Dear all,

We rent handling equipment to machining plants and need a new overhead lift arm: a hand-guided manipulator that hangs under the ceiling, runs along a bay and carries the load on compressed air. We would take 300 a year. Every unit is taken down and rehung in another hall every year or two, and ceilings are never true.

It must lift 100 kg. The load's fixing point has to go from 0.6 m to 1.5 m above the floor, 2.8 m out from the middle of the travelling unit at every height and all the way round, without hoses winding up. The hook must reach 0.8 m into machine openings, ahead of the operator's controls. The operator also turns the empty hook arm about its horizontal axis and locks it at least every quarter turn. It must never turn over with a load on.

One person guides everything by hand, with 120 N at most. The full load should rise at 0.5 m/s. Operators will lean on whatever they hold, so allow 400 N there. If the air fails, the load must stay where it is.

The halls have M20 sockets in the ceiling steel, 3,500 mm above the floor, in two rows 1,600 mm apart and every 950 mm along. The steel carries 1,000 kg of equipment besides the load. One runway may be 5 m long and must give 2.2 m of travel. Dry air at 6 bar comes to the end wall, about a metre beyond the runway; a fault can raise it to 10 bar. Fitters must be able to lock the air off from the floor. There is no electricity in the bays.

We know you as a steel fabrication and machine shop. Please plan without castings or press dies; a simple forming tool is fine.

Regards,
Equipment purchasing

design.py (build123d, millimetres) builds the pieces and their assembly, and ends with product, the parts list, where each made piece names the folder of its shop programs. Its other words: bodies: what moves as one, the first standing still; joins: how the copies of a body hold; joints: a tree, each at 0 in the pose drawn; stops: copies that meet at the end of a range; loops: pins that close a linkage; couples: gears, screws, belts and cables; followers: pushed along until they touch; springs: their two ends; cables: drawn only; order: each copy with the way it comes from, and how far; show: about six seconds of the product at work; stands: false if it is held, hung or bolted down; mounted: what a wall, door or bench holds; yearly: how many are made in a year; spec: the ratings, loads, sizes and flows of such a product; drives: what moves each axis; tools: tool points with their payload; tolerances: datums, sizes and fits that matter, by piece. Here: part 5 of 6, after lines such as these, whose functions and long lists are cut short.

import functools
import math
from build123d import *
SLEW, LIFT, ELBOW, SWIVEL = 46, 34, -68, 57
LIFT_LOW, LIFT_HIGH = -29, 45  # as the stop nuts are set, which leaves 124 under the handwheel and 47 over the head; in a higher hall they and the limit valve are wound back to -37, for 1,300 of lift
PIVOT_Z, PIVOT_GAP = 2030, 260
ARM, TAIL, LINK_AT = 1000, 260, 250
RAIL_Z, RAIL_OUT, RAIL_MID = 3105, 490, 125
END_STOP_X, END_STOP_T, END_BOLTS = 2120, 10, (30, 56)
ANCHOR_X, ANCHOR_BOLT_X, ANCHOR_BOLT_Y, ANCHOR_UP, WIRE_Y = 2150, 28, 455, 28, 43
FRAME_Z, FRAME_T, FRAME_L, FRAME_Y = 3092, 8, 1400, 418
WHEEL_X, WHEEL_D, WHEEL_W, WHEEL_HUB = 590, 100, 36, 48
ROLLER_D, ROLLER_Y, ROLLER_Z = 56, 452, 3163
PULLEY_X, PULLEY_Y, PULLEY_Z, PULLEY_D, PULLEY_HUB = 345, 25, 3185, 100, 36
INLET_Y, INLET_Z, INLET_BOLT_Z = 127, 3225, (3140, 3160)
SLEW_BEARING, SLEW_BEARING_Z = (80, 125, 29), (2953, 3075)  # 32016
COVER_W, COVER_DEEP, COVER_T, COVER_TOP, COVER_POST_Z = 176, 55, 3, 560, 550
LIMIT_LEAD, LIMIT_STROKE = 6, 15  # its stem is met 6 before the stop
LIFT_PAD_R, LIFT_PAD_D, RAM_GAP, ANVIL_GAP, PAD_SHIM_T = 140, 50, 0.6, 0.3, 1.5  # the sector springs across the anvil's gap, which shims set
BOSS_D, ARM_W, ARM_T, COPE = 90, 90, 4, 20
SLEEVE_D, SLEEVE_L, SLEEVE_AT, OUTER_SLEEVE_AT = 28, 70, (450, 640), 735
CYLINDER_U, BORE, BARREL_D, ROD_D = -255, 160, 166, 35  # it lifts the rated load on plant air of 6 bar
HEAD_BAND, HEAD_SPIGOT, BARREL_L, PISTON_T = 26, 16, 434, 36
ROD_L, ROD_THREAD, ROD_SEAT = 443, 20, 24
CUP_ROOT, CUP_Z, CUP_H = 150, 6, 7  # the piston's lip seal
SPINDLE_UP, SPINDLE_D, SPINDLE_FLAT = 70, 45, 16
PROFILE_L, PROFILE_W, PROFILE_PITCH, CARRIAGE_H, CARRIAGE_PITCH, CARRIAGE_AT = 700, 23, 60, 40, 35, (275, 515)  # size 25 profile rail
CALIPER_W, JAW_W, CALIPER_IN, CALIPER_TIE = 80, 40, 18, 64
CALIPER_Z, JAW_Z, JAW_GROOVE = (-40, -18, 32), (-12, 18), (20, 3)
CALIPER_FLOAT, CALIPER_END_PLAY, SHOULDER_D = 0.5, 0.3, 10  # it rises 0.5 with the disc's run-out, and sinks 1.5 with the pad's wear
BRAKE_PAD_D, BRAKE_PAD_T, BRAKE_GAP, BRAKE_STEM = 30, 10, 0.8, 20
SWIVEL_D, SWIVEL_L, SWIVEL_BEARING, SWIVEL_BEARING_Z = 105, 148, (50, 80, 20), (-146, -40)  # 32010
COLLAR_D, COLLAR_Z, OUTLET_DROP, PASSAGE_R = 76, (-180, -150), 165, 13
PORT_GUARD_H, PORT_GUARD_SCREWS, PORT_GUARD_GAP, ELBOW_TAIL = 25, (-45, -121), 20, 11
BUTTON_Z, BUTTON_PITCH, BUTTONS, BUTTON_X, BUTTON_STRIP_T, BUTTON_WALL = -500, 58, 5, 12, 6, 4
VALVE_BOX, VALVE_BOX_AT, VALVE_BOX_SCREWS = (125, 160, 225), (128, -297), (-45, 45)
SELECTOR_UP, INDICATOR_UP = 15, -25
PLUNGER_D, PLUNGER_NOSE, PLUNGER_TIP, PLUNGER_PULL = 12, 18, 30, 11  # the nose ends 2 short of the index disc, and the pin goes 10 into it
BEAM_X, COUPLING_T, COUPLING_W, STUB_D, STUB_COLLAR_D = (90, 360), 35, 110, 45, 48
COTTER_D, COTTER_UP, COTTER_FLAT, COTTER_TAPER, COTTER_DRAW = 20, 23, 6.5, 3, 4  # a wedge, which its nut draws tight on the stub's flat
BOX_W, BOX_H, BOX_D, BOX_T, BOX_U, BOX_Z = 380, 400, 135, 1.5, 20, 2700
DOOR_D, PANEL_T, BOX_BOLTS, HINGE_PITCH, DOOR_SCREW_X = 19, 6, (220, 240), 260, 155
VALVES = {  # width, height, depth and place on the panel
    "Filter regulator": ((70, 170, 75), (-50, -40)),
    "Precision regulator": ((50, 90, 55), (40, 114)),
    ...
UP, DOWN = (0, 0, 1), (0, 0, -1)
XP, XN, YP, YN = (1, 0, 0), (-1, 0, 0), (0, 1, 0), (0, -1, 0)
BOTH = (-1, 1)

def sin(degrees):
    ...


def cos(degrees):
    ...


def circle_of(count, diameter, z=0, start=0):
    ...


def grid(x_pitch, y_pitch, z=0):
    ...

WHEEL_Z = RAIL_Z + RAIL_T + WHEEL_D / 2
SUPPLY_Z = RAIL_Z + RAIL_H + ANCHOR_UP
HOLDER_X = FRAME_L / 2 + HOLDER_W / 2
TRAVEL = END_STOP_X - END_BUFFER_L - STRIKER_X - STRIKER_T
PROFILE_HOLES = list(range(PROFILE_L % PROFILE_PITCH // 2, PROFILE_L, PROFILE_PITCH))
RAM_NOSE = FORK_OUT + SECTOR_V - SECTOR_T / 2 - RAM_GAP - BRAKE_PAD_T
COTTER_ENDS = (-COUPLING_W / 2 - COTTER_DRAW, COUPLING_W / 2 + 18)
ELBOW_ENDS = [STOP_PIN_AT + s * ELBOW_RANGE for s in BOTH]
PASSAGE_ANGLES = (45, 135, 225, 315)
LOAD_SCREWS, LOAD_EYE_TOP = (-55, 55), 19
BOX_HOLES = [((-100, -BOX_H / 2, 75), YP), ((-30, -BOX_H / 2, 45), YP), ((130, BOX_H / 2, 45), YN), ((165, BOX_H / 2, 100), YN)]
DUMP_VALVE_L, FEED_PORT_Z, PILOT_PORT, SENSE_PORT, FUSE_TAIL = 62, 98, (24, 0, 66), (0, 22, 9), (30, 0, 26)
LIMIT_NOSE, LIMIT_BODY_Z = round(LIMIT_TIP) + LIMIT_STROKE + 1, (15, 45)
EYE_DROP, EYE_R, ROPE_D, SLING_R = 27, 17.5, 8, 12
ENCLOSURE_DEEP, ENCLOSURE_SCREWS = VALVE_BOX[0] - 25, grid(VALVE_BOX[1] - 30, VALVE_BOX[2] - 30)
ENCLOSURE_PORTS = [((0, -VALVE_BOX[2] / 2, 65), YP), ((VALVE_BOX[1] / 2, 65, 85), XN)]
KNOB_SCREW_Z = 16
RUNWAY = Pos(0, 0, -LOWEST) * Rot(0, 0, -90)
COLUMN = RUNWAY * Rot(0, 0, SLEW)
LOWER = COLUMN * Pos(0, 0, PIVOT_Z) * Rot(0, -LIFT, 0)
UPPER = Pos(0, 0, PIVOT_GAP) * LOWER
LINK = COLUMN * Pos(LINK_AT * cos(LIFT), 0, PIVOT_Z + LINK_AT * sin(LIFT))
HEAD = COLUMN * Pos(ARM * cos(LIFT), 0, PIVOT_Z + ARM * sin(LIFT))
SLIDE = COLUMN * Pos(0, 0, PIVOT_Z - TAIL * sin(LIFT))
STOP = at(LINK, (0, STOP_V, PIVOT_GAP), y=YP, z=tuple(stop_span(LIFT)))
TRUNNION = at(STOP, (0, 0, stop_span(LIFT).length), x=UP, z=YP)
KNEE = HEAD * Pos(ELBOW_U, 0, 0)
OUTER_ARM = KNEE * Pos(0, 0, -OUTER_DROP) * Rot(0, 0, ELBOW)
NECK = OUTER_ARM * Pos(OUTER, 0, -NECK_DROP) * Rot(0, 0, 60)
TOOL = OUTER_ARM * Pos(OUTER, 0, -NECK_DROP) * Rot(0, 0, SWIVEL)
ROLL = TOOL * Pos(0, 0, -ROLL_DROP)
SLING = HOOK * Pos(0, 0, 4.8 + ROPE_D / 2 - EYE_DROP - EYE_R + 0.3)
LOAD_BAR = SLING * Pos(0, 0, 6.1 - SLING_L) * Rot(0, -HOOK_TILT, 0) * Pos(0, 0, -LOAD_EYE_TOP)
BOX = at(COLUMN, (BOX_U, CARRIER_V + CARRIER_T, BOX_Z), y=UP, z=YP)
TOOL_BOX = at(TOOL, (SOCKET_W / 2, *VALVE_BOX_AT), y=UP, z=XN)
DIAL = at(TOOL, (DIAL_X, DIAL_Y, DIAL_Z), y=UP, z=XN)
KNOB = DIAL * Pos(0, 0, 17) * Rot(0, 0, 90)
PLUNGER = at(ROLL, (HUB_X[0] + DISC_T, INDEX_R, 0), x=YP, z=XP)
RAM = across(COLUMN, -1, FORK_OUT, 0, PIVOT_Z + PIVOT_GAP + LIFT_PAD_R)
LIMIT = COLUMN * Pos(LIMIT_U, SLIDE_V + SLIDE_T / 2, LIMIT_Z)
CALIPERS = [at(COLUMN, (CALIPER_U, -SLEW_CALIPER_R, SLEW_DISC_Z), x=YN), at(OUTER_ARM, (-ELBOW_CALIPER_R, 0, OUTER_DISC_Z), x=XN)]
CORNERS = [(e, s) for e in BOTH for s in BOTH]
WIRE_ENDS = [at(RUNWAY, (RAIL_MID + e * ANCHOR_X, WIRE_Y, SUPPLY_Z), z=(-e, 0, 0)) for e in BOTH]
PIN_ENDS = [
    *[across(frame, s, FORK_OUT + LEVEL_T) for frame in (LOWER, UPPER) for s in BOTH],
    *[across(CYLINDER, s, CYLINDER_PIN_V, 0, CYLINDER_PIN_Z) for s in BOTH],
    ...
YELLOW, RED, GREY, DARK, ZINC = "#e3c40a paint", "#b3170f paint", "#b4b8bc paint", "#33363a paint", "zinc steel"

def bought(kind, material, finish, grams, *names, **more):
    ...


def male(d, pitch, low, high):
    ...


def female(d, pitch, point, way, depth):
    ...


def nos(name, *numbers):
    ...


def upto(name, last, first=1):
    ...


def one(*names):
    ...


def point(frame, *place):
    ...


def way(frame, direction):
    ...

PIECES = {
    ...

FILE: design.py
    **bought("lip seal 80 x 100 x 10, NBR", "rubber NBR", "black rubber", 45, "Elbow seal"),
    **bought("bearing sealing ring, Nilos 32013 XAV", "steel", ZINC, 10, "Elbow sealing ring"),
    **bought("bearing sealing ring, Nilos 32010 XAV", "steel", ZINC, 7, "Swivel sealing ring"),
    **bought("bearing sealing ring, Nilos 32010 XAV", "steel", ZINC, 7, "Roll sealing ring"),
    **bought(f"low-friction pneumatic piston lip seal (U-cup) {BORE} x {CUP_ROOT} x {CUP_H}, NBR, greased for life", "rubber NBR", "black rubber", 17, "Piston seal"),
    **bought("rod wiper seal 35 x 45 x 7, NBR", "rubber NBR", "black rubber", 6, "Rod seal"),
    **bought("plain bush 35 x 39 x 30, PTFE-lined bronze", "bronze", "bronze", 55, "Rod bush"),
    **bought("flanged plain bush 30 x 34 x 26, PTFE-lined bronze", "bronze", "bronze", 48, "Link bush"),
    **bought("piston guide band 7 x 1.5, PTFE, cut from the roll", "PTFE", "brown plastic", 11, "Piston guide band", flexible=True),
    **bought("large washer ISO 7093 M10", "steel", ZINC, 12, "Axle washer"),
    **bought("hardened clamping washer DIN 6340 M10, 10.5 x 28 x 4", "steel", "blackened steel", 16, "Stop pin washer", "Cotter washer"),
    **bought("laminated shim washer 10.5 x 45 x 1.5, peeled to fit", "steel", "steel", 18, "Pad shim"),
    **bought("shoulder screw ISO 7379 10 x 80, M8", "steel", "blackened steel", 62, "Caliper screw", threads=[male(8, 1.25, -CALIPER_W, -CALIPER_W - 13)]),
    **bought("spacer sleeve 5.3 x 10 x 18", "aluminium", "aluminium", 3, "Union spacer"),
    **bought("spacer sleeve 4.3 x 8 x 20", "aluminium", "aluminium", 2, "Port guard spacer"),
    **bought("ribbed end plug for 28 mm tube", "HDPE", "black plastic", 4, "Handle plug"),
    **bought("ribbed blanking plug for a 12 mm hole", "HDPE", "black plastic", 1, "Blanking plug"),
    **bought("cable tie 4.8 x 250", "PA6", "white plastic", 1.5, "Tail tie", flexible=True),
    **bought("steel wheel 100 x 36 on ball bearings, 1,000 kg", "steel", "steel", 1820, "Trolley wheel"),
    **bought("steel wheel 100 x 36 on ball bearings, 1,000 kg", "steel", "steel", 350, "Wheel bearing sleeve"),
    **bought("polyamide guide roller 56 x 30 on ball bearings", "PA6", "black plastic", 75, "Guide roller"),
    **bought("polyamide guide roller 56 x 30 on ball bearings", "steel", "steel", 110, "Guide roller sleeve"),
    **bought("rope pulley 100 x 28 on ball bearings", "PA6", "black plastic", 220, "Wire pulley"),
    **bought("rope pulley 100 x 28 on ball bearings", "steel", "steel", 90, "Pulley sleeve"),
    **bought("rubber crane buffer 63 x 63 with M10 stud, 100 J", "rubber NR", "black rubber", 270, "End buffer", threads=[male(10, 1.5, 0, -END_STOP_T)]),
    **bought("polyurethane buffer 16 x 50 x 25, 92 Shore A", "TPU", "#b8321a plastic", 53, "Lower buffer"),
    **bought("polyurethane buffer sleeve 28 x 76 x 15, 90 Shore A", "TPU", "#b8321a plastic", 71, "Elbow buffer"),
    **bought("polyurethane buffer 16 x 70 x 18, 90 Shore A", "TPU", "#b8321a plastic", 79, "Upper buffer"),
    **bought("profile rail guide size 25", "steel", "steel", 2500, "Profile rail"),
    **bought("profile rail guide size 25", "steel", "steel", 510, "Rail carriage", threads=[female(6, 1, (-CARRIAGE_H, y, z), XP, 8) for y, z, _ in grid(CARRIAGE_PITCH, CARRIAGE_PITCH)]),
    **bought("rotary air union, one passage, M16x1.5, 10 bar, with thread sealant", "steel", "steel", 130, "Union rotor", threads=[male(16, 1.5, 0, -12)]),
    **bought("rotary air union, one passage, M16x1.5, 10 bar, with thread sealant", "aluminium", "aluminium", 170, "Union body"),
    **bought("bulkhead hose coupling M16x1.5", "brass", "nickel", 70, "Supply coupling", threads=[male(16, 1.5, 0, -20)]),
    **bought("bulkhead hose coupling M16x1.5 with non-return valve and 1 mm bypass, 10 bar", "brass", "nickel", 85, "Inlet coupling", threads=[male(16, 1.5, 0, -26)]),
    **bought("lockable 3/2 shut-off and dump ball valve 1/2 inch, 10 bar, on a wall bracket", "brass", "nickel", 330, "Dump valve"),
    **bought("drain cock M12, 10 bar", "brass", "nickel", 70, "Drain cock", threads=[male(12, 1.75, 0, -14)]),
    **bought("swaged terminal M6 for 4 mm wire rope", "steel", ZINC, 22, "Wire terminal", threads=[male(6, 1, 20, -30)]),
    **bought("sealing ring DIN 7603 A 12 x 18 x 1.5", "copper", "copper", 2, "Drain seal"),
    **bought("hose elbow M16x1.5, with thread sealant", "steel", ZINC, 150, "Reservoir elbow", threads=[male(16, 1.5, 0, -8)]),
    **bought("pilot-operated blocking check valve with two-way flow fuse, hand bleed and a 0.3 mm sensing port on the cylinder's side, M16x1.5, 10 bar, with thread sealant", "steel", ZINC, 380, "Check valve", threads=[male(16, 1.5, 0, -10)]),
    **bought("exhaust flow fuse with elbow, M16x1.5, with thread sealant", "brass", "nickel", 90, "Exhaust fuse", threads=[male(16, 1.5, 0, -10), female(12, 1.5, FUSE_TAIL, XN, 9)]),
    **bought("sintered air silencer M12x1.5", "HDPE", "white plastic", 9, "Silencer", threads=[male(12, 1.5, 0, -8)]),
    **bought("sealing plug DIN 906 M14x1.5, with thread sealant", "steel", ZINC, 9, "Passage plug", threads=[male(14, 1.5, 0, -10)]),
    **bought("push-in elbow M5 for 4 mm tube, with thread sealant", "brass", "black plastic", 6, "Tube elbow", threads=[male(5, 0.8, 0, -4)]),
    **bought("conduit gland M25x1.5", "PA6", "black plastic", 12, "Gland", threads=[male(25, 1.5, 0, -9)]),
    **bought("gland lock nut M25x1.5", "PA6", "black plastic", 3, "Gland nut", threads=[female(25, 1.5, (0, 0, 0), UP, 6)]),
    **bought("spacer bolt M6 x 55", "steel", ZINC, 35, "Cover post", threads=[male(6, 1, 0, -8), female(6, 1, (0, 0, COVER_DEEP), DOWN, 12)]),
    **bought("keyhole spacer bolt M6 x 45", "steel", ZINC, 32, "Cover stud", threads=[male(6, 1, 0, -8)]),
    **bought("spacer bolt M6 x 145", "steel", ZINC, 95, "Door post", threads=[male(6, 1, 0, -5.5), female(6, 1, (0, 0, 145), DOWN, 12)]),
    **bought("cabinet door fastener M6 with wing knob", "zinc", "chrome", 40, "Door screw", threads=[male(6, 1, 0, -12)]),
    **bought("cabinet hinge 34 x 30", "zinc", "black paint", 35, "Door hinge"),
    **bought("air filter regulator 1/2 inch, 40 micron, with gauge", "aluminium", "aluminium", 800, "Filter regulator"),
    **bought("precision air regulator 1/4 inch, 0 to 6 bar", "aluminium", "aluminium", 300, "Precision regulator"),
    **bought("pilot-operated air relay 1/2 inch", "aluminium", "aluminium", 650, "Relay valve"),
    **bought("air shuttle valve 1/8 inch", "aluminium", "aluminium", 80, "Shuttle valve"),
    **bought("pilot-operated 3/2 air valve 1/2 inch, normally closed and venting", "aluminium", "aluminium", 400, "Stop valve"),
    **bought("pilot-operated 2/2 air valve 1/2 inch, normally closed, with a 2 mm bypass nozzle", "aluminium", "aluminium", 350, "Changeover valve"),
    **bought("twin air pressure comparator valve, each open within 0.2 bar of its reference", "aluminium", "aluminium", 220, "Pressure comparator"),
    **bought("hand bleed valve 1/8 inch, in line", "aluminium", "aluminium", 60, "Brake bleed"),
    **bought("air-driven pressure booster 2:1 with regulator, 1/8 inch, 200 Nl/min, set to 8 bar", "aluminium", "aluminium", 600, "Brake booster"),
    **bought("stem-operated 3/2 air valve, normally open, nose M16x1.5, 15 overtravel", "aluminium", "aluminium", 85, "Limit valve", threads=[male(16, 1.5, LIMIT_BODY_Z[0], LIMIT_NOSE)]),
    **bought("stem-operated 3/2 air valve, normally open, nose M16x1.5, 15 overtravel", "steel", "steel", 30, "Limit valve stem"),
    **bought("short-stroke air cylinder, bore 125, stroke 5, spring return, 10 bar", "aluminium", "aluminium", 1450, "Lift brake cylinder"),
    **bought("short-stroke air cylinder, bore 125, stroke 5, spring return, 10 bar", "steel", "chrome", 1100, "Lift brake ram", threads=[female(10, 1.5, (0, 0, -RAM_NOSE), UP, 18)]),
    **bought("round brake pad 50 x 10 with M10 stud and thread lock", "steel", DARK, 105, "Lift brake pad", threads=[male(10, 1.5, 0, -14)]),
    **bought("pilot-operated 3/2 air valve 1/8 inch, normally open, with non-return inlet", "aluminium", "aluminium", 130, "Brake valve"),
    **bought("air logic valve island, five stations", "aluminium", "aluminium", 900, "Valve island", threads=[female(6, 1, (0, y, 0), UP, 13) for y in VALVE_BOX_SCREWS]),
    **bought("die-cast enclosure 225 x 160 x 100", "aluminium", RED, 1400, "Valve box",
             threads=[female(5, 0.8, (x, y, ENCLOSURE_DEEP), DOWN, 14) for x, y, _ in ENCLOSURE_SCREWS] + [female(25, 1.5, p, w, 4) for p, w in ENCLOSURE_PORTS]),
    **bought("die-cast enclosure lid 225 x 160 x 25", "aluminium", RED, 700, "Valve box lid", threads=[female(22, 1.5, (0, SELECTOR_UP, 25), DOWN, 4), female(16, 1, (0, INDICATOR_UP, 25), DOWN, 4)]),
    **bought("air pressure indicator M16x1, red", "PA6", "#c0281e plastic", 10, "Load indicator", threads=[male(16, 1, 0, -13)]),
    **bought("air selector 22 mm, two positions", "PA6", "black plastic", 30, "Brake selector", threads=[male(22, 1.5, 0, -13)]),
    **bought("3/2 air valve for 22 mm heads", "PA6", "black plastic", 110, "Button valve", threads=[female(22, 1.5, (0, 0, 0), UP, 12)]),
    **bought("push-button head 22 mm, black", "PA6", "black plastic", 15, "Push button, load", threads=[male(22, 1.5, 0, -13)]),
    **bought("push-button head 22 mm, red", "PA6", "#c0281e plastic", 15, "Push button, unload", threads=[male(22, 1.5, 0, -13)]),
    **bought("push-button head 22 mm, yellow", "PA6", "#e3c40a plastic", 15, "Push button, roll", threads=[male(22, 1.5, 0, -13)]),
    **bought("latching mushroom stop head 22 mm, red", "PA6", "#8c1210 plastic", 25, "Mushroom button, stop", threads=[male(22, 1.5, 0, -13)]),
    **bought("mushroom head 22 mm, black", "PA6", "black plastic", 25, "Mushroom button, enable", threads=[male(22, 1.5, 0, -13)]),
    **bought("single-turn precision air regulator, panel mount M20x1.5", "aluminium", "black paint", 600, "Dial regulator", threads=[male(20, 1.5, 0, 19)]),
    **bought("pointer knob 44 for 8 mm shaft", "PA6", "#c0281e plastic", 30, "Dial knob", threads=[female(4, 0.7, (-18, 0, KNOB_SCREW_Z), XP, 14)]),
    **bought("round brake pad 30 x 10 with M6 thread", "steel", DARK, 35, "Brake pad", threads=[female(6, 1, (0, 0, 0), UP, 7.5)]),
    **bought("index cylinder M20x1.5, pin 12, bore 32, engaged by its spring and released by air", "aluminium", "aluminium", 190, "Plunger body", threads=[male(20, 1.5, 0, -PLUNGER_NOSE)]),
    **bought("index cylinder M20x1.5, pin 12, bore 32, engaged by its spring and released by air", "steel", "blackened steel", 85, "Plunger pin"),
    **bought("parallel key DIN 6885 A 8 x 7 x 40", "steel", "steel", 17, "Wheel key"),
    **bought("eye nut DIN 582 M10", "steel", ZINC, 90, "Eye nut", threads=[female(10, 1.5, (0, 0, 0), UP, 15)]),
    **bought("polyester rope 8 mm, tied as a sling, 250 kg", "fabric", "#a04868 plastic", 15, "Sling"),
    **bought("webbing strap 25 mm with buckle", "fabric", "#c8c4b8 plastic", 20, "Pad strap"),
}
PIECES["Piston rod"]["threads"] = [male(ROD_THREAD, 1.5, -4, -28), male(ROD_THREAD, 1.5, ROD_L + PISTON_T, ROD_L + PISTON_T + 20)]  # both go in with thread lock
PIECES["Cross spindle"]["threads"] = [female(ROD_THREAD, 1.5, (SPINDLE_FLAT, 0, 0), XN, 36)]
PIECES["Cotter"]["threads"] = [male(10, 1.5, COTTER_ENDS[1], COUPLING_W / 2 - COTTER_DRAW)]

WHEELS = {f"wheel {k}": nos("Trolley wheel", k) for k in range(1, 5)}
ROLLERS = {f"guide roller {k}": nos("Guide roller", k) for k in range(1, 5)}


def caliper(k):
    return [*(f"{name}-{k}" for name in ("Caliper body", "Pad screw, thread lock", "Brake spring", "Brake cup", "Brake adjuster, thread seal", "Brake plate", "Tube elbow")),
            *nos("Brake pad", 2 * k - 1), *upto("Brake tie screw", 4 * k, 4 * k - 3)]


def caliper_mount(k):
    return [f"Caliper carrier-{k}", *nos("Caliper screw", 2 * k - 1, 2 * k)]


def brake_piston(k):
    return [f"Brake piston-{k}", f"Brake O-ring-{k}", f"Pad stud, thread lock-{k}", f"Brake pad-{2 * k}"]


def pin_ends(*numbers):
    return nos("Pin washer", *numbers) + nos("Pin screw, thread lock", *numbers)


def every(**counts):
    return [copy for name, count in counts.items() for copy in upto(name.replace("_", " "), count)]


BUTTON_HEADS = one("Push button, load", "Push button, unload", "Mushroom button, stop", "Mushroom button, enable", "Push button, roll")

BODIES = {
    "runway": every(Rail=2),
    "trolley": every(Side_member=2, End_beam=2, Cross_beam=2, Frame_bolt=8, Frame_nut=8, Side_member_bolt=4, Side_member_nut=4, Plate_bolt=8, Plate_nut=8, Wheel_bearing_sleeve=4, Wheel_bolt=4, Wheel_nut=4, Roller_holder=4, Striker_plate=4, Holder_sleeve=8, Holder_bolt=8,
                     Holder_nut=8, Guide_roller_sleeve=4, Guide_roller_bolt=4, Inlet_bracket_bolt=2, Flange_bolt=6, Flange_washer=6, Flange_nut=6,
                     Slew_disc_screw=6, Slew_bearing_cup=2, Slew_cap_screw=4, Union_spacer=2, Union_screw=2)
    + one("Centre plate", "Pulley bracket", "Pulley sleeve", "Pulley bolt", "Pulley nut", "Inlet bracket", "Inlet coupling", "Slew housing", "Slew flange", "Slew brake disc", "Slew seal", "Slew cap", "Union body")
    + nos("Coupling nut", 2) + upto("Guide roller nut, thread lock", 4) + upto("Pulley bracket bolt, thread lock", 2),
    **WHEELS, **ROLLERS, "wire pulley": one("Wire pulley"),
    "column": every(Slew_bearing_cone=2, Cylinder_hanger=2, Fork_plate=2, Levelling_block=4, Levelling_bar=2, Levelling_screw=4, Levelling_lock_nut=4, Cover_post=2, Cover_stud=2, Fork_cover=2, Hook_spacer=2, Cover_hook=2, Cover_washer=2, Cover_screw=2,
                    Guide_tie=2, Profile_rail_screw=len(PROFILE_HOLES), Box_stay=2, Box_bolt=4, Valve_screw=2 * len(VALVES), Gland=4, Gland_nut=4, Gland_plate_screw=4, Door_hinge=2, Hinge_screw=8, Tie_rod=4, Tie_rod_nut=8,
                    Blanking_screw=4, Blanking_plug=3, Eye_spacer=2, Limit_bracket_screw=2, Limit_valve_nut=2, Pivot_bearing_inner=4, Fork_distance_tube=2, Pivot_spacer=4, Fork_pin=2)
    + one("Slew lock nut", "Union rotor", "Slew spindle", "Slew support ring", "Top plate", "Caliper block", "Column tube", "Reservoir elbow", "Base plate", "Drain seal", "Drain cock", "Guide bar", "Profile rail", "Stop cheek", "Box carrier",
          "Control box", "Gland plate", "Valve panel", *VALVES, "Door post", "Box door", "Door screw", "Rod cap", "Rod head", "Rod seal", "Rod bush", "Cylinder barrel", "Top head", "Top cap", "Cylinder lug",
          "Eye bearing outer", "Eye bearing inner", "Cylinder pin", "Check valve", "Exhaust fuse", "Silencer", "Limit bracket", "Limit valve", "Brake anvil", "Pad shim", "Lift brake pad", "Lift brake cylinder")
    + upto("Lift brake screw, thread lock", 4) + upto("Cylinder O-ring", 2) + pin_ends(1, 2, 3, 4, 5, 6) + caliper_mount(1),
    "lift brake ram": ["Lift brake ram-1", "Lift brake pad-2"],
    "limit stem": one("Limit valve stem"),
    "slew caliper": caliper(1),
    "slew brake piston": brake_piston(1),
    "slide": every(Slide_plate=2, Slot_strip=4, Strip_screw=8, Rail_carriage=2, Carriage_plate=2, Carriage_washer=8, Carriage_screw=8, Slide_plate_screw=8, Guard_screw=6)
    + one("Piston", "Piston seal", "Piston guide band", "Piston rod", "Rod O-ring", "Piston nut, thread lock", "Cross spindle", "Slide guard", "Back pad", "Bottom pad") + pin_ends(15, 16),
    "lower arm": every(Link_bush=2, Tail_plate=2, Tail_pad=2, Tail_tie=2, Tail_bearing_outer=2, Pad_strap=2, Conduit_sleeve=2) + one("Arm tube", "Fork boss", "Head boss", "Link boss", "Arm pad") + nos("Pivot bearing outer", 1, 2, 5, 6),
    "roller": every(Tail_bearing_inner=2, Roller_axle=1, Axle_washer=2) + upto("Axle screw, thread lock", 2),
    "upper arm": ["Arm tube-2", "Fork boss-2", "Head boss-2", "Link boss-2", "Brake sector-1"] + nos("Link bush", 3, 4) + nos("Pivot bearing outer", 3, 4, 7, 8),
    "link": every(Link_plate=2) + one("Link pin", "Stop link pin", "Stop spacer") + pin_ends(11, 12, 13, 14),
    "trunnion": one("Stop trunnion") + pin_ends(17),
    "stop rod": every(Stop_nut=3, Buffer_seat=2) + one("Stop eye", "Stop rod", "Lower buffer", "Upper buffer"),
    "head": every(Head_plate=2, Head_deck=2, Elbow_disc_screw=6, Elbow_disc_dowel=3, Elbow_bearing_cup=2, Head_distance_tube=2, Head_pin=2)
    + one("Head front", "Elbow housing", "Elbow brake disc", "Elbow seal", "Elbow stop pin", "Elbow buffer", "Stop pin washer", "Stop pin screw, thread lock") + upto("Pivot bearing inner", 8, 5) + upto("Pivot spacer", 8, 5) + pin_ends(7, 8, 9, 10),
    "outer arm": every(Elbow_bearing_cone=2, Swivel_screw=6, Port_guard_spacer=2, Port_guard_screw=2, Swivel_bearing_cup=2) + upto("Tube elbow", 6, 3) + nos("Pad strap", 3, 4) + ["Arm pad-2", "Conduit sleeve-3"] + caliper_mount(2)
    + one("Elbow sealing ring", "Elbow lock nut", "Elbow spindle", "Elbow support ring", "Outer tube", "Outer back plate", "Outer front plate", "Gooseneck", "Neck flange", "Swivel housing", "Port guard"),
    "elbow caliper": caliper(2),
    "elbow brake piston": brake_piston(2),
    "tool post": every(Swivel_bearing_cone=2, Passage_plug=4, Stub_bolt=2, Stub_nut=2, Valve_box_screw=2, Lid_screw=4, Handle_clamp=2, Clamp_screw=4, Clamp_nut=4, Button_holder=BUTTONS, Holder_screw=2 * BUTTONS,
                       Button_valve=BUTTONS, Handle_collar=4, Collar_screw=4, Collar_nut=4, Post_boss=2, Roll_bearing_cup=2) + BUTTON_HEADS + upto("Swivel O-ring", 5) + upto("Tube elbow", 10, 7) + nos("Gland", 5, 6)
    + one("Swivel shaft", "Swivel sealing ring", "Swivel lock nut", "Upper post", "Socket cap", "Post socket", "Socket tongue", "Socket bolt", "Socket nut", "Lower post", "Roll hub", "Hub gusset", "Plunger disc", "Plunger body",
          "Valve box bracket", "Valve box", "Valve island", "Valve box lid", "Brake selector", "Load indicator", "Handle tube", "Handle plug", "Button strip", "Button spacer",
          "Dial bracket", "Dial", "Dial regulator", "Dial nut", "Dial knob", "Knob screw"),
    "crank": every(Roll_bearing_cone=2, Roll_sealing_ring=2, Spoke_lug=2, Crank_bolt=4, Crank_nut=4) + upto("Lug screw, thread lock", 2) + pin_ends(18)
    + one("Roll shaft", "Roll support ring", "Roll lock nut", "Wheel key", "Handwheel hub", "Index disc", "Handwheel spoke", "Handwheel rim", "Tool beam", "Coupling block", "Cotter head", "Cotter", "Cotter washer", "Cotter nut",
          "Coupling stub", "Stub flange", "Crank flange", "Crank web", "Top rail", "Tip plate", "Eye bolt, thread lock", "Eye nut"),
    "plunger": one("Plunger pin"),
    "sling": one("Sling"),
    "load fitting": every(Claw_screw=2) + one("Load bar", "Load claw", "Load tongue"),
}


def joined_by(kind, first, *others):
    return [[first if first[-1].isdigit() else first + "-1", other if other[-1].isdigit() else other + "-1", kind] for other in others]


def weld(first, *others):  # MAG fillet welds all round, their leg the thinner wall unless another is named
    return joined_by("weld", first, *others)


def press(first, *others):
    return joined_by("press", first, *others)


JOINS = [
    *[j for k in range(1, 9) for j in weld(f"Beam shoe-{k}", f"Runway beam-{(k - 1) % 4 + 1}", f"Hanger plate-{k}", f"Rail hanger-{k}") + weld(f"Hanger plate-{k}", f"Rail hanger-{k}")],
    *weld("Slew housing", "Slew flange"), *press("Slew housing", "Slew seal", *upto("Slew bearing cup", 2)),  # the housing hangs on its collar; a 12 mm fillet under the flange holds it down
    *weld("Top plate", "Slew spindle", "Column tube", "Caliper block", "Guide bar", *upto("Cylinder hanger", 2)),
    *weld("Base plate", "Column tube", "Guide bar", "Stop cheek", *upto("Fork plate", 2)),
    *weld("Fork plate-1", *nos("Levelling block", 1, 3)), *weld("Fork plate-2", "Stop cheek", "Brake anvil", *nos("Levelling block", 2, 4)),
    *[j for k in (1, 2) for j in weld(f"Guide tie-{k}", "Guide bar", *upto("Fork plate", 2)) + weld(f"Cylinder hanger-{k}", f"Eye spacer-{k}")],
    *weld("Caliper carrier-1", "Caliper block"), *weld("Caliper carrier-2", "Outer back plate"),  # at the back and the sides, clear of the caliper
    *weld("Column tube", *upto("Box stay", 2)), *weld("Box carrier", *upto("Box stay", 2)), *press("Control box", *upto("Blanking plug", 3)),
    *weld("Cylinder lug", "Top cap"), *press("Cylinder lug", "Eye bearing outer"), *press("Rod head", "Rod seal", "Rod bush"),
    *press("Rod head", "Cylinder O-ring-1"), *press("Top head", "Cylinder O-ring-2"), *press("Piston", "Piston seal"), *press("Brake piston-1", "Brake O-ring-1"), *press("Brake piston-2", "Brake O-ring-2"),
    *[j for k in (1, 2) for j in weld(f"Arm tube-{k}", f"Fork boss-{k}", f"Head boss-{k}", f"Link boss-{k}") + press(f"Link boss-{k}", *nos("Link bush", 2 * k - 1, 2 * k))
      + press(f"Fork boss-{k}", *nos("Pivot bearing outer", 2 * k - 1, 2 * k)) + press(f"Head boss-{k}", *nos("Pivot bearing outer", 2 * k + 3, 2 * k + 4))
      + press(f"Tail plate-{k}", f"Tail bearing outer-{k}")
      + weld(f"Head deck-{k}", "Elbow housing", "Head front", *upto("Head plate", 2))],
    *weld("Fork boss-1", *upto("Tail plate", 2)), *weld("Fork boss-2", "Brake sector"), *weld("Arm tube-1", *upto("Conduit sleeve", 2)),
    *joined_by("glue", "Slide guard", "Back pad", "Bottom pad"), *[j for k in (1, 2) for j in joined_by("tie", f"Tail tie-{k}", f"Tail plate-{k}")],
    *[j for k in (1, 2) for j in joined_by("glue", f"Hook spacer-{k}", f"Fork cover-{k}", f"Cover hook-{k}")],  # solvent cement
    *[j for k, arm in ((1, "Arm tube"), (2, "Outer tube")) for j in joined_by("glue", f"Arm pad-{k}", arm, *nos("Pad strap", 2 * k - 1, 2 * k)) + joined_by("glue", f"Tail plate-{k}", f"Tail pad-{k}")],
    *press("Stop rod", "Lower buffer", "Upper buffer"),  # pushed over the thread by hand, and backed by their jammed seats
    *press("Elbow housing", "Elbow seal", *upto("Elbow bearing cup", 2), *upto("Elbow disc dowel", 3)), *press("Elbow stop pin", "Elbow buffer"),
    *weld("Outer tube", "Elbow spindle", "Outer back plate", "Outer front plate", "Conduit sleeve-3"),
    *weld("Gooseneck", "Outer front plate", "Outer tube", "Neck flange"),  # front plate and plug weld, 186 apart, take its moment as a couple
    *press("Swivel housing", *upto("Swivel bearing cup", 2)), *press("Roll hub", *upto("Roll bearing cup", 2)),
    *weld("Socket cap", "Upper post", "Post socket"), *weld("Post socket", "Valve box bracket", "Socket tongue"),
    *weld("Roll hub", "Lower post", "Hub gusset", "Plunger disc"), *weld("Lower post", "Hub gusset", *upto("Post boss", 2)),
    *weld("Handle tube", "Handle clamp-1", "Button strip", "Dial bracket"), *press("Handle tube", "Handle plug"),
    *weld("Handwheel hub", "Index disc", "Handwheel spoke"), *weld("Handwheel spoke", "Handwheel rim", *upto("Spoke lug", 2)),
    *weld("Tool beam", "Roll shaft", "Coupling block"),  # a 5 mm fillet on the shaft's collar, 65 MPa with the load, and a plug weld to its spigot
    *press("Cotter head", "Cotter"), *weld("Coupling stub", "Stub flange"),
    *weld("Crank web", "Crank flange", "Top rail"), *weld("Top rail", "Crank flange", "Tip plate"),
    *weld("Load claw", "Load tongue"),
]


def joint(name, kind, on, moves, frame, place, axis, **more):
    return {"name": name, "type": kind, "on": on, "moves": moves, "at": point(frame, *place), "axis": way(frame, axis), **more}


def stroke(lift):
    """How far the piston moves down to bring the arms to this angle above the level."""
    return TAIL * (sin(lift) - sin(LIFT))


ORIGIN = (0, 0, 0)
JOINTS = [
    joint("travel", "slide", "runway", "trolley", RUNWAY, (0, 0, WHEEL_Z), XP, range=[RAIL_MID - TRAVEL, RAIL_MID + TRAVEL]),
    joint("slew", "hinge", "trolley", "column", RUNWAY, (0, 0, sum(SLEW_BEARING_Z) / 2), UP),
    joint("lift", "slide", "column", "slide", SLIDE, (CYLINDER_U, 0, SPINDLE_UP), DOWN, range=[stroke(LIFT_LOW), stroke(LIFT_HIGH)]),  # swings the arms about the lower pivot
    joint("lower pivot", "hinge", "column", "lower arm", LOWER, ORIGIN, YN),
    joint("head pivot", "hinge", "lower arm", "head", HEAD, ORIGIN, YN),
    joint("elbow", "hinge", "head", "outer arm", KNEE, ORIGIN, UP, range=[end - ELBOW for end in ELBOW_ENDS], after={"lift": stroke(0)}),  # it clears the box at every height; folded and raised, the two foam pads meet and cushion it
    joint("swivel", "hinge", "outer arm", "tool post", TOOL, (0, 0, -SWIVEL_L / 2), UP),
    # A load on the sling hangs above the roll axis, so the roll is locked under load: the plunger has no knob, and gets air only at the empty balance.
    # The empty crank is turned with 93 N at the rim at most
    joint("roll", "hinge", "tool post", "crank", ROLL, ORIGIN, XP, after={"index": PLUNGER_PULL}, holds_by=["Plunger pin-1", "Index disc-1"]),
    joint("index", "slide", "tool post", "plunger", PLUNGER, ORIGIN, UP, range=[0, PLUNGER_PULL]),  # its own spring returns it
    joint("sling", "ball", "crank", "sling", SLING, (0, 0, -ROPE_D / 2), UP, slack=True),
    joint("load swing", "ball", "sling", "load fitting", LOAD_BAR, (0, 0, LOAD_EYE_TOP - 6), UP, slack=True),
    joint("upper pivot", "hinge", "column", "upper arm", UPPER, ORIGIN, YN),
    joint("link pivot", "hinge", "lower arm", "link", LINK, ORIGIN, YN),
    joint("roller axle", "hinge", "lower arm", "roller", LOWER, (-TAIL, 0, 0), YN),
    joint("trunnion pivot", "hinge", "column", "trunnion", TRUNNION, ORIGIN, UP),
    joint("stop travel", "slide", "trunnion", "stop rod", TRUNNION, ORIGIN, XP),
    joint("slew float", "slide", "column", "slew caliper", CALIPERS[0], (0, 0, CALIPER_Z[1]), UP, range=[0, CALIPER_FLOAT]),
    joint("elbow float", "slide", "outer arm", "elbow caliper", CALIPERS[1], (0, 0, CALIPER_Z[1]), UP, range=[0, CALIPER_FLOAT]),
    joint("slew brake", "slide", "slew caliper", "slew brake piston", CALIPERS[0], (0, 0, CALIPER_Z[0]), UP, range=[0, BRAKE_GAP]),
    joint("elbow brake", "slide", "elbow caliper", "elbow brake piston", CALIPERS[1], (0, 0, CALIPER_Z[0]), UP, range=[0, BRAKE_GAP]),
    joint("lift brake", "slide", "column", "lift brake ram", RAM, ORIGIN, DOWN, range=[0, RAM_GAP]),  # its own spring returns it
    joint("limit stem", "slide", "column", "limit stem", LIMIT, ORIGIN, UP, range=[0, LIMIT_STROKE]),  # its own spring returns it
    *[joint(f"{name} axle", "hinge", "trolley", name, RUNWAY, (e * WHEEL_X, s * (FRAME_Y + 28), WHEEL_Z), YP) for name, (e, s) in zip(WHEELS, CORNERS)],
    *[joint(f"{name} axle", "hinge", "trolley", name, RUNWAY, (e * HOLDER_X, s * ROLLER_Y, ROLLER_Z), UP) for name, (e, s) in zip(ROLLERS, CORNERS)],
    joint("pulley axle", "hinge", "trolley", "wire pulley", RUNWAY, (PULLEY_X, PULLEY_Y + PULLEY_HUB / 2, PULLEY_Z), YP),
]
ACROSS = way(COLUMN, YN)
LOOPS = [
    {"between": ["upper arm", "head"], "at": point(HEAD, 0, 0, PIVOT_GAP), "axis": ACROSS},
    {"between": ["upper arm", "link"], "at": point(LINK, 0, 0, PIVOT_GAP), "axis": ACROSS},
    {"between": ["stop rod", "link"], "at": point(STOP), "axis": ACROSS},
    {"between": ["slide", "roller"], "type": "slot", "at": point(LOWER, -TAIL, 0, 0), "axis": ACROSS, "along": way(COLUMN, XP)},
]
STOPS = [
    {"joint": "travel", "at": RAIL_MID - TRAVEL, "between": ["Striker plate-1", "End buffer-1"]},
    {"joint": "travel", "at": RAIL_MID + TRAVEL, "between": ["Striker plate-3", "End buffer-3"]},
    {"joint": "lift", "at": stroke(LIFT_LOW), "between": one("Upper buffer", "Stop trunnion")},
    {"joint": "lift", "at": stroke(LIFT_HIGH), "between": one("Lower buffer", "Stop trunnion")},
    *[{"joint": "elbow", "at": end - ELBOW, "between": ["Caliper carrier-2", "Elbow buffer-1"]} for end in ELBOW_ENDS],
    {"joint": "lift brake", "at": 0, "between": one("Lift brake ram", "Lift brake cylinder")},
    {"joint": "lift brake", "at": RAM_GAP, "between": ["Lift brake pad-2", "Brake sector-1"]},
    *[{"joint": "limit stem", "at": push, "between": one("Limit valve stem", "Limit valve")} for push in (0, LIMIT_STROKE)],
    *[{"joint": "index", "at": pull, "between": one("Plunger pin", "Plunger body")} for pull in (0, PLUNGER_PULL)],
    *[stop for k, name in ((1, "slew"), (2, "elbow")) for stop in (
        {"joint": f"{name} float", "at": 0, "between": [f"Brake pad-{2 * k - 1}", f"{name.capitalize()} brake disc-1"]},
        {"joint": f"{name} float", "at": CALIPER_FLOAT, "between": [f"Caliper body-{k}", f"Caliper screw-{2 * k}"]},
        {"joint": f"{name} brake", "at": 0, "between": [f"Brake piston-{k}", f"Brake adjuster, thread seal-{k}"]},
        {"joint": f"{name} brake", "at": BRAKE_GAP, "between": [f"Brake pad-{2 * k}", f"{name.capitalize()} brake disc-1"]})],
]


# Order of assembly
def named(names):
    return [copy if copy[0] == "@" or copy[-1].isdigit() else copy + "-1" for name in names for copy in ([name] if isinstance(name, str) else name)]


def first(*names):
    return [{"put": named(names)}]


def put(frame, direction, travel, *names):
    """Each name, or list of names, is a step of its own."""
    return [{"put": named([name]), "from": way(frame, direction), "travel": travel} for name in names]


def put_by(frame, moves, name):
    return [{"put": named([name]), "path": [way(frame, move) for move in moves]}]


def sides(frame, travel, *pairs):
    """Pairs (near, far), each from its own side."""
    return [step for pair in pairs for side, name in zip(BOTH, pair) for step in put(frame, (0, side, 0), travel, name)]


def group(name, *steps):
    return [{"group": name, "steps": [step for some in steps for step in some]}]


def pair(name, k=1):
    return nos(name, 2 * k - 1, 2 * k)


def bearing(name, k, rings=("cup", "cone")):
    return [f"{name} bearing {ring}-{k}" for ring in rings]


def sealed_bearing(name, k):
    return bearing(name, k, ("outer", "inner"))


def close_pin(*numbers):
    return [step for k in numbers for step in put(PIN_ENDS[k - 1], UP, 30, f"Pin washer-{k}", f"Pin screw, thread lock-{k}")]


# A weldment is welded, has its seats bored and is painted before a bearing or seal goes in; its group lists both in one run
def arm_steps(k, frame, *weld_on):
    steps = [first(f"Arm tube-{k}"), put(frame, XN, 80, f"Fork boss-{k}"), put(frame, XP, 80, f"Head boss-{k}"), put(frame, YN, 130, f"Link boss-{k}"), *weld_on, sides(frame, 30, pair("Link bush", k))]
    for tube, n in ((f"Fork distance tube-{k}", 2 * k - 1), (f"Head distance tube-{k}", 2 * k + 3)):
        steps += [put(frame, YN, 40, sealed_bearing("Pivot", n)), put(frame, YP, 180, tube), put(frame, YP, 40, sealed_bearing("Pivot", n + 1)), sides(frame, 15, nos("Pivot spacer", n, n + 1))]
    return steps


def caliper_steps(k):
    frame = CALIPERS[k - 1]
    return [*group(f"brake piston {k}", first(f"Brake piston-{k}"), put(frame, DOWN, 20, f"Brake O-ring-{k}"), put(frame, UP, 70, f"Pad stud, thread lock-{k}", f"Brake spring-{k}")),
            *group(f"caliper {k}", first(f"Caliper body-{k}"), put(frame, YP, 60, f"Brake pad-{2 * k - 1}"), put(frame, UP, 30, f"Pad screw, thread lock-{k}"), put(frame, DOWN, 50, f"@brake piston {k}"),
                   put_by(frame, [(0, 0, 6.5), (0, 60, 0)], f"Brake pad-{2 * k}"), put(frame, DOWN, 100, f"Brake cup-{k}", f"Brake adjuster, thread seal-{k}", f"Brake plate-{k}", upto("Brake tie screw", 4 * k, 4 * k - 3)),
                   put(frame, YN, 20, f"Tube elbow-{k}"))]

def slide_plate_steps(k, side):
    return group(f"slide plate {k}", first(f"Slide plate-{k}"), put(SLIDE, (0, side, 0), 30, pair("Slot strip", k), upto("Strip screw", 4 * k, 4 * k - 3)))


def button_steps(k, head):
    return group(f"button {k}", first(f"Button holder-{k}"), put(TOOL, XP, 60, f"Button valve-{k}"), put(TOOL, XN, 20, head))


WIRE_STEPS = [step for k, end in enumerate(WIRE_ENDS, 1) for step in group(f"wire end {k}", first(f"Wire terminal-{k}"), put(end, DOWN, 40, f"Wire nut-{k}"))]

RUNWAY_STEPS = [step for k in range(1, 5) for step in group(
    f"runway beam {k}", first(f"Runway beam-{k}"), put(RUNWAY, DOWN, 30, *[nos(name, k, k + 4) for name in ("Beam shoe", "Hanger plate")]), sides(RUNWAY, 30, nos("Rail hanger", k, k + 4)))]

TROLLEY_STEPS = group(
    "trolley", first("Side member"), put(RUNWAY, UP, 120, upto("End beam", 2)), put(RUNWAY, DOWN, 120, "Side member-2"), put(RUNWAY, UP, 120, upto("Cross beam", 2)),
    put(RUNWAY, DOWN, 40, upto("Frame bolt", 8)), put(RUNWAY, UP, 100, upto("Frame nut", 8, 5)), put(RUNWAY, DOWN, 30, upto("Side member bolt", 4)), put(RUNWAY, UP, 100, upto("Side member nut", 4)),
    put_by(RUNWAY, [(0, 0, 23), (60, 0, 0)], pair("Frame nut")), put_by(RUNWAY, [(0, 0, 23), (-60, 0, 0)], pair("Frame nut", 2)),
    put(RUNWAY, UP, 100, "Centre plate"), put(RUNWAY, DOWN, 60, upto("Plate bolt", 8)), put(RUNWAY, UP, 60, upto("Plate nut", 8)),
    *[put(RUNWAY, (0, s, 0), 100, [f"Trolley wheel-{k}", f"Wheel bearing sleeve-{k}"], f"Wheel bolt-{k}") + put(RUNWAY, (0, -s, 0), 45, f"Wheel nut-{k}")
      + put(RUNWAY, (e, 0, 0), 100, f"Roller holder-{k}") + put(RUNWAY, (0, -s, 0), 100, *pair("Holder sleeve", k)[::-1]) + put(RUNWAY, (e, 0, 0), 110, f"Striker plate-{k}", pair("Holder bolt", k))
      + put(RUNWAY, (-e, 0, 0), 45, pair("Holder nut", k))
      + put(RUNWAY, (0, s, 0), 60, [f"Guide roller-{k}", f"Guide roller sleeve-{k}"]) + put(RUNWAY, UP, 90, f"Guide roller bolt-{k}") + put(RUNWAY, DOWN, 30, f"Guide roller nut, thread lock-{k}") for k, (e, s) in enumerate(CORNERS, 1)],
    put(RUNWAY, XP, 30, "Pulley bracket", upto("Pulley bracket bolt, thread lock", 2), "Inlet bracket", upto("Inlet bracket bolt", 2), "Inlet coupling"), put(RUNWAY, XN, 30, "Coupling nut-2"),
    put(RUNWAY, YP, 40, one("Wire pulley", "Pulley sleeve")), put(RUNWAY, YN, 70, "Pulley bolt"), put(RUNWAY, YP, 30, "Pulley nut"))

COLUMN_STEPS = [
    *group("column", first("Top plate"), put(COLUMN, UP, 40, "Slew spindle"), put(COLUMN, DOWN, 40, "Column tube", "Base plate"), put(COLUMN, XN, 40, "Guide bar"), put(COLUMN, DOWN, 40, pair("Fork plate")), put(COLUMN, XP, 180, pair("Guide tie")), put(COLUMN, YP, 200, "Brake anvil"),
           sides(COLUMN, 40, pair("Cylinder hanger"), (nos("Levelling block", 1, 3), nos("Levelling block", 2, 4))), put(COLUMN, YN, 40, "Caliper block"), put(COLUMN, UP, 40, "Caliper carrier-1"), put(COLUMN, XP, 90, "Stop cheek"),
           put(COLUMN, XN, 60, pair("Eye spacer")), put(COLUMN, YP, 60, pair("Box stay"), "Box carrier")),
    *group("piston", first("Piston rod"), put(COLUMN, UP, 70, "Rod O-ring", "Piston", "Piston seal", "Piston nut, thread lock"), [{"put": ["Piston guide band-1"], "in_place": "wound"}]),
    *group("rod head", first("Rod head"), put(COLUMN, UP, 45, "Rod bush", "Cylinder O-ring-1"), put(COLUMN, DOWN, 20, "Rod seal"), put(COLUMN, YP, 20, "Exhaust fuse"), put(COLUMN, UP, 20, "Silencer")),
    *group("top head", first("Top head"), put(COLUMN, DOWN, 20, "Cylinder O-ring-2"), put(COLUMN, YP, 20, "Check valve")),
    *group("top cap", first("Top cap"), put(COLUMN, UP, 20, "Cylinder lug"), put(COLUMN, YN, 30, sealed_bearing("Eye", 1))),
    *group("cylinder", first("Cylinder barrel"), put(COLUMN, DOWN, 200, "@piston"), put(COLUMN, DOWN, 450, "@rod head", "Rod cap"), put(COLUMN, UP, 30, "@top head", "@top cap"),
           put(COLUMN, UP, 550, upto("Tie rod", 4)), put(COLUMN, DOWN, 30, upto("Tie rod nut", 4)), put(COLUMN, UP, 30, upto("Tie rod nut", 8, 5)), put(COLUMN, DOWN, 50, "Cross spindle")),
    *slide_plate_steps(1, -1), *slide_plate_steps(2, 1),
    *group("slew housing", first("Slew housing"), put(RUNWAY, DOWN, 180, "Slew flange", bearing("Slew", 1), "Slew seal", "Slew brake disc", upto("Slew disc screw", 6))),
    *group("valve panel", first("Valve panel"), put(BOX, UP, 30, list(VALVES), upto("Valve screw", 2 * len(VALVES)))),
    *group("control box", first("Control box"), put(BOX, YN, 20, "Gland plate", upto("Gland plate screw", 4), upto("Blanking screw", 4), pair("Gland")), put(BOX, YP, 20, pair("Gland nut"), pair("Gland", 2)),
           put(BOX, YN, 20, pair("Gland nut", 2)), put(BOX, DOWN, 20, upto("Blanking plug", 3))),
    *group("limit valve", first("Limit valve", "Limit valve stem"), put(LIMIT, DOWN, 110, "Limit valve nut-1", "Limit bracket", "Limit valve nut-2")),
    *group("lift brake", first("Lift brake cylinder", "Lift brake ram"), put(RAM, DOWN, 30, "Lift brake pad-2")),
]

ARM_STEPS = [
    *group("lower arm", *arm_steps(1, LOWER, sides(LOWER, 30, pair("Tail plate")), put(LOWER, UP, 30, pair("Conduit sleeve"))), sides(LOWER, 10, pair("Tail pad")), [{"put": pair("Tail tie"), "in_place": "tied"}]),
    *group("upper arm", *arm_steps(2, UPPER, put(UPPER, YN, 30, "Brake sector"))),
    *group("stop rod", first("Stop eye"), put(STOP, UP, 560, "Stop rod", *pair("Stop nut"), "Buffer seat-1", "Lower buffer", "Stop trunnion", "Upper buffer", "Buffer seat-2", "Stop nut-3")),
    *group("elbow stop", first("Elbow stop pin"), put(HEAD, UP, 20, "Elbow buffer")),
    *group("head", first("Elbow housing"), put(HEAD, DOWN, 70, "Head deck-1"), put(HEAD, UP, 40, "Head deck-2"), sides(HEAD, 20, pair("Head plate")), put(HEAD, XP, 20, "Head front"),
           put(HEAD, DOWN, 50, bearing("Elbow", 1), "Elbow seal"), put(HEAD, DOWN, 30, "Elbow brake disc", upto("Elbow disc screw", 6), upto("Elbow disc dowel", 3)),
           put(HEAD, DOWN, 30, "@elbow stop"), put(HEAD, UP, 30, "Stop pin washer", "Stop pin screw, thread lock")),
    *group("outer arm", first("Outer tube"), put(OUTER_ARM, XN, 20, "Outer back plate", "Caliper carrier-2"), put(OUTER_ARM, UP, 110, "Elbow spindle"),
           put(OUTER_ARM, XP, 240, "Outer front plate", "Gooseneck"), put(OUTER_ARM, DOWN, 20, "Neck flange", "Conduit sleeve-3"), put(OUTER_ARM, UP, 210, "Elbow support ring")),
    *group("swivel", first("Swivel shaft"), put(TOOL, UP, 160, upto("Passage plug", 4), "Swivel sealing ring", bearing("Swivel", 1), *upto("Swivel O-ring", 5)[::-1], "Swivel housing", bearing("Swivel", 2), "Swivel lock nut"),
           put(NECK, XP, 40, upto("Tube elbow", 6, 3), pair("Port guard spacer"), "Port guard", pair("Port guard screw")), *[put(TOOL, (cos(a), sin(a), 0), 15, f"Tube elbow-{k}") for k, a in enumerate(PASSAGE_ANGLES, 7)]),
    *caliper_steps(1), *caliper_steps(2),
    *[step for k, side in enumerate(BOTH, 1) for step in group(f"fork cover {k}", first(f"Fork cover-{k}"), put(COLUMN, (0, -side, 0), 60, f"Hook spacer-{k}", f"Cover hook-{k}"))],
    *group("arm", first("@column"), put(COLUMN, DOWN, 25, "Drain seal", "Drain cock"), put(COLUMN, XP, 20, "Reservoir elbow"),
           put(COLUMN, XN, 40, "Profile rail", upto("Profile rail screw", len(PROFILE_HOLES))), put(COLUMN, XN, 180, "@limit valve", pair("Limit bracket screw")), put(COLUMN, DOWN, 400, "Rail carriage-2", "Rail carriage-1"),
           put(COLUMN, XN, 40, pair("Carriage plate"), upto("Carriage washer", 8), upto("Carriage screw", 8)), put(COLUMN, XN, 150, "@cylinder"), put(COLUMN, YN, 220, "Cylinder pin"), close_pin(5, 6),
           sides(COLUMN, 70, ("@slide plate 1", "@slide plate 2"), (upto("Slide plate screw", 4), upto("Slide plate screw", 8, 5))), close_pin(15, 16),
           put(RAM, UP, 80, "Pad shim", "Lift brake pad-1"), put(COLUMN, XP, 450, "@lower arm"), put(UPPER, XP, 330, "@upper arm"),
           sides(COLUMN, 40, pair("Levelling bar")), put(COLUMN, YN, 290, pair("Fork pin")), close_pin(1, 2, 3, 4),
           put(COLUMN, XN, 60, pair("Levelling lock nut"), pair("Levelling screw")), put(COLUMN, XP, 60, pair("Levelling lock nut", 2), pair("Levelling screw", 2)),
           put(RAM, UP, 70, "@lift brake", upto("Lift brake screw, thread lock", 4)),
           put(COLUMN, YN, 200, "Roller axle"), sides(COLUMN, 30, (sealed_bearing("Tail", 1), sealed_bearing("Tail", 2)), pair("Axle washer"), pair("Axle screw, thread lock")),
           put(SLIDE, (-1, 0, -1), 40, "Slide guard"), put(SLIDE, XN, 30, pair("Guard screw"), "Back pad"), put(SLIDE, DOWN, 30, upto("Guard screw", 6, 3), "Bottom pad"),
           put(COLUMN, YN, 230, one("Link pin", "Stop link pin")), sides(COLUMN, 70, pair("Link plate")), put(COLUMN, YP, 60, "Stop spacer", "@stop rod"), close_pin(11, 12, 13, 14, 17),
           put(COLUMN, XP, 120, "@head"), put(COLUMN, YN, 180, pair("Head pin")), close_pin(7, 8, 9, 10),
           put(HEAD, DOWN, 230, "@outer arm"), put(HEAD, UP, 120, bearing("Elbow", 2), "Elbow sealing ring", "Elbow lock nut"), put(CALIPERS[1], XP, 100, "@caliper 2", pair("Caliper screw", 2)),
           put(TOOL, DOWN, 60, "@swivel", upto("Swivel screw", 6)),
           put(RUNWAY, UP, 200, "Slew support ring", "@slew housing", bearing("Slew", 2), "Slew lock nut"), put(CALIPERS[0], XP, 100, "@caliper 1", pair("Caliper screw")),
           sides(COLUMN, 20, pair("Cover post"), pair("Cover stud")), *[put_by(COLUMN, [(0, 0.4 * side, 0), (0, 0, 17), (0, 9 * side, 0), (0, 0, -720)], f"@fork cover {k}") for k, side in enumerate(BOTH, 1)],
           sides(COLUMN, 20, pair("Cover washer"), pair("Cover screw")),
           put(BOX, UP, 160, "@control box", "@valve panel", upto("Box bolt", 4), "Door post", "Box door", "Door screw"), put(BOX, XN, 20, pair("Door hinge"), upto("Hinge screw", 8)),
           put(LOWER, DOWN, 110, "Arm pad-1"), put(LOWER, UP, 50, pair("Pad strap")), put(OUTER_ARM, DOWN, 110, "Arm pad-2"), put(OUTER_ARM, UP, 50, pair("Pad strap", 2))),
]

TOOL_STEPS = [
    *group("upper post", first("Socket cap"), put(TOOL, UP, 20, "Upper post"), put(TOOL, DOWN, 20, "Post socket"), put(TOOL, XP, 20, "Valve box bracket"), put(TOOL, XN, 20, "Socket tongue")),
    *group("roll shaft", first("Tool beam"), put(ROLL, XN, 120, "Roll shaft"), put(ROLL, XP, 20, "Coupling block"), put(ROLL, XN, 240, "Roll support ring", "Roll sealing ring-2")),
    *group("handwheel", first("Handwheel hub"), put(ROLL, XP, 20, "Index disc"), put(ROLL, XN, 40, "Handwheel spoke", "Handwheel rim"),
           *[put(ROLL, (0, 0, s), 30, f"Spoke lug-{k}") for k, s in enumerate(BOTH, 1)], *[put(ROLL, (0, 0, s), 30, f"Lug screw, thread lock-{k}") for k, s in enumerate(BOTH, 1)]),
    *group("lower post", first("Roll hub"), put(ROLL, UP, 30, "Lower post", "Hub gusset"), sides(ROLL, 20, pair("Post boss")), put(ROLL, XN, 20, "Plunger disc"),
           put(ROLL, XP, 30, bearing("Roll", 2)), put(ROLL, XP, 250, "@roll shaft"), put(ROLL, XN, 130, bearing("Roll", 1), "Roll sealing ring-1", "Roll lock nut"),
           put(ROLL, UP, 20, "Wheel key"), put(ROLL, XN, 130, "@handwheel"), close_pin(18), put(ROLL, XP, 40, one("Plunger body", "Plunger pin"))),
    *[step for k, head in enumerate(BUTTON_HEADS, 1) for step in button_steps(k, head)],
    *group("handle", first("Handle tube"), put(TOOL, YP, 20, "Handle clamp-1"), put(TOOL, XP, 20, "Button strip"), put(TOOL, UP, 20, "Dial bracket"), put(TOOL, DOWN, 20, "Handle plug"),
           put(TOOL, XN, 30, *pair("Handle collar")), put(TOOL, XP, 30, *pair("Handle collar", 2), upto("Collar screw", 4)), put(TOOL, XN, 20, upto("Collar nut", 4)),
           put(TOOL, YP, 30, "Button spacer", *[f"@button {k}" for k in range(1, BUTTONS + 1)]), put(TOOL, YN, 60, upto("Holder screw", 2 * BUTTONS)),
           put(DIAL, DOWN, 60, "Dial regulator"), put(DIAL, UP, 60, "Dial", "Dial nut", "Dial knob"), put(KNOB, XN, 20, "Knob screw")),
    *group("valve box", first("Valve box"), put(TOOL_BOX, YN, 20, "Gland-5"), put(TOOL_BOX, XP, 20, "Gland-6"), put(TOOL_BOX, UP, 110, "Valve island")),
    *group("stub", first("Coupling stub"), put(ROLL, XP, 30, "Stub flange")),
    *group("crank", first("Crank web"), put(ROLL, XN, 20, "Crank flange"), put(ROLL, UP, 30, "Top rail", "Tip plate"), put(ROLL, XN, 20, "@stub"), put(ROLL, XP, 60, upto("Crank bolt", 4)), put(ROLL, XN, 30, upto("Crank nut", 4)),
           put(ROLL, UP, 35, "Eye bolt, thread lock"), put(ROLL, DOWN, 20, "Eye nut")),
    *group("cotter", first("Cotter head"), put(ROLL, YP, 35, "Cotter")),
    *group("load fitting", first("Load claw"), put(LOAD_BAR, DOWN, 60, "Load tongue"), put(LOAD_BAR, UP, 20, "Load bar"), put(LOAD_BAR, DOWN, 70, pair("Claw screw"))),
]

ORDER = [
    *WIRE_STEPS, *RUNWAY_STEPS, *TROLLEY_STEPS, *COLUMN_STEPS, *ARM_STEPS, *TOOL_STEPS,
    *first(upto("Ceiling rod", 8), "Dump valve"),
    *put(RUNWAY, DOWN, 180, upto("Ceiling nut", 8), upto("Ceiling washer", 8), *[f"@runway beam {k}" for k in range(1, 5)], upto("Ceiling washer", 16, 9), upto("Ceiling nut", 16, 9), upto("Ceiling lock nut", 8)),
    *[step for k, s in enumerate(BOTH, 1) for step in put(RUNWAY, (0, -s, 0), 60, upto("Rail shim", 4 * k, 4 * k - 3), f"Rail-{k}", upto("Hanger screw", 16 * k, 16 * k - 15))
      + put(RUNWAY, (0, s, 0), 90, upto("Hanger nut", 16 * k, 16 * k - 15))],
    *put(RUNWAY, XP, 3200, "@trolley"),
    *[step for k, (e, s) in enumerate(CORNERS, 1) for n in [s + (e + 5) // 2] for step in put(RUNWAY, (0, -s, 0), 70, f"End stop-{k}", pair("End stop bolt", n))
      + put(RUNWAY, (0, s, 0), 25, pair("End stop nut", n)) + put(RUNWAY, (-e, 0, 0), 20, f"End buffer-{k}")],
    *put(RUNWAY, UP, 30, pair("Wire anchor"), upto("Anchor bolt", 4)), *put(RUNWAY, XN, 30, "Supply coupling"), *put(RUNWAY, XP, 30, "Coupling nut-1"),
    *[step for k, end in enumerate(WIRE_ENDS, 1) for step in put(end, UP, 40, f"@wire end {k}") + put(end, DOWN, 40, f"Wire nut-{k + 2}")],
    *put(RUNWAY, DOWN, 150, "@arm"), *put(RUNWAY, UP, 100, upto("Flange bolt", 6)),
    *[step for k, (x, y, _) in enumerate(circle_of(6, 300, start=30), 1) for name in ("washer", "nut") for step in put_by(RUNWAY, [(0, 0, -32), (x, y, 0)], f"Flange {name}-{k}")],
    *put(RUNWAY, UP, 70, "Slew cap", upto("Slew cap screw", 4), one("Union rotor", "Union body")),
    *put(RUNWAY, XP, 40, "Union spacer-1"), *put(RUNWAY, XN, 40, "Union spacer-2"), *put(RUNWAY, UP, 70, pair("Union screw")),
    *put(TOOL, DOWN, 100, "@upper post"), *put(TOOL, XN, 90, pair("Stub bolt")), *put(TOOL, XP, 25, pair("Stub nut")),
    *put(TOOL, DOWN, 130, "@lower post"), *put(TOOL, XP, 125, "Socket bolt"), *put(TOOL, XN, 40, "Socket nut"),
    *put(TOOL, YN, 30, "@handle"), *put(TOOL, YP, 100, "Handle clamp-2", upto("Clamp screw", 4)), *put(TOOL, YN, 25, upto("Clamp nut", 4)),
    *put(TOOL, YP, 150, "@valve box"), *put(TOOL, XP, 30, pair("Valve box screw")), *put(TOOL_BOX, UP, 45, "Valve box lid", upto("Lid screw", 4), "Brake selector", "Load indicator"),
    *put(ROLL, XP, 70, "@crank"), *put(ROLL, YN, 140, "@cotter"), *put(ROLL, YP, 30, "Cotter washer", "Cotter nut"),
    *put(LOAD_BAR, DOWN, 70, "@load fitting"), {"put": ["Sling-1"], "in_place": "tied"},
]


# Hoses
def on(body, frame, *places):
    return [(body, Vector(point(frame, *place))) for place in places]


def hose(d, finish, *runs):
    """A line through corners, each rounded as widely as its two legs allow."""
    bodies, corners = zip(*[corner for run in runs for corner in run])
    legs = [b - a for a, b in zip(corners, corners[1:])]
    turns = [0, *(math.tan(math.radians(a.get_angle(b)) / 2) for a, b in zip(legs, legs[1:])), 0]
    room = [leg.length / max(a + b, 1e-6) for leg, a, b in zip(legs, turns, turns[1:])]
    through = [[bodies[0], corners[0], legs[0].normalized()]]
    for k in range(1, len(legs)):
        run = turns[k] * min(room[k - 1], room[k], 4.5 * d)
        through += [[bodies[k], corners[k] + leg.normalized() * side * run, leg.normalized()] for side, leg in ((-1, legs[k - 1]), (1, legs[k]))]
    through.append([bodies[-1], corners[-1], legs[-1].normalized()])
    apart = [b for a, b in zip([None] + through, through) if a is None or (b[1] - a[1]).length > 0.5]
    return {"d": d, "finish": finish, "through": [[body, list(place), list(heading)] for body, place, heading in apart]}


def coiled_hose():
    start, end, radius, bunched, drawn_out, close = RAIL_MID + ANCHOR_X - 30, FRAME_L / 2 + 36, 75, 20, 12, 6
    steps = [close] * bunched + [(start - end - 300 - close * bunched) / drawn_out] * drawn_out
    through = [("runway", (start, INLET_Y, SUPPLY_Z), XN)]
    for k, step in enumerate(steps + steps[-1:]):
        a = 90 * k
        heading = Vector(-step / (math.pi / 2), -radius * sin(a), -radius * cos(a)).normalized()
        through.append(("runway", (start - 150 - sum(steps[:k]), WIRE_Y + radius * cos(a), WIRE_Z + 22 - radius - radius * sin(a)), heading))
    through.append(("trolley", (end, INLET_Y, INLET_Z), XN))
    return {"d": 12, "finish": "#d8542a plastic", "through": [[body, point(RUNWAY, *place), way(RUNWAY, heading)] for body, place, heading in through]}


def port(name, x, y):
    """On top of a valve's block, from its middle."""
    (_, _, depth), middle = VALVES[name]
    return Vector(middle[0] + x, middle[1] + y, BOX_T + PANEL_T + 0.6 * depth)


def jumper(start, end, z):
    """A pilot tube from port to port, at this height over the box's back."""
    return hose(4, TUBE, on("column", BOX, start, (start.X, start.Y, z), (end.X, end.Y, z), end))


def out_at_top(k, start, y, rise):
    """From a port to the k-th of the five places in the pilot gland on top of the box, and up from there."""
    (x, top, z), _ = BOX_HOLES[3]
    dx, dz, _ = circle_of(5, 12, start=18)[k]
    return on("column", BOX, start, (start.X, start.Y, z + dz), (x + dx, y, z + dz), (x + dx, top + rise, z + dz))


def round_about(radius, z, *angles):
    return [(radius * cos(a), radius * sin(a), z) for a in angles]


HOSE, TUBE, CONDUIT_D = "black rubber", "black plastic", 18
WIRE_Z, SLEEVE_Z = PULLEY_Z + PULLEY_D / 2 - 1, (ARM_W + SLEEVE_D) / 2
BUNDLE = [(0, -6.3), (0, -2.1), (0, 2.1), (0, 6.3)]
SHEAF = [(x, z) for x, z, _ in circle_of(7, 9.4, start=167)]  # the handle's seven tubes lie round the plunger's
SHEAF_END, VALVE_PORT_X = Vector(79, -235, -470), 79
GLAND_IN, COLLAR_R, PORT_R = 9 - BOX_H / 2, COLLAR_D / 2 + ELBOW_TAIL, SWIVEL_D / 2 + ELBOW_TAIL
FEED_V = BARREL_D / 2 + FEED_PORT_Z
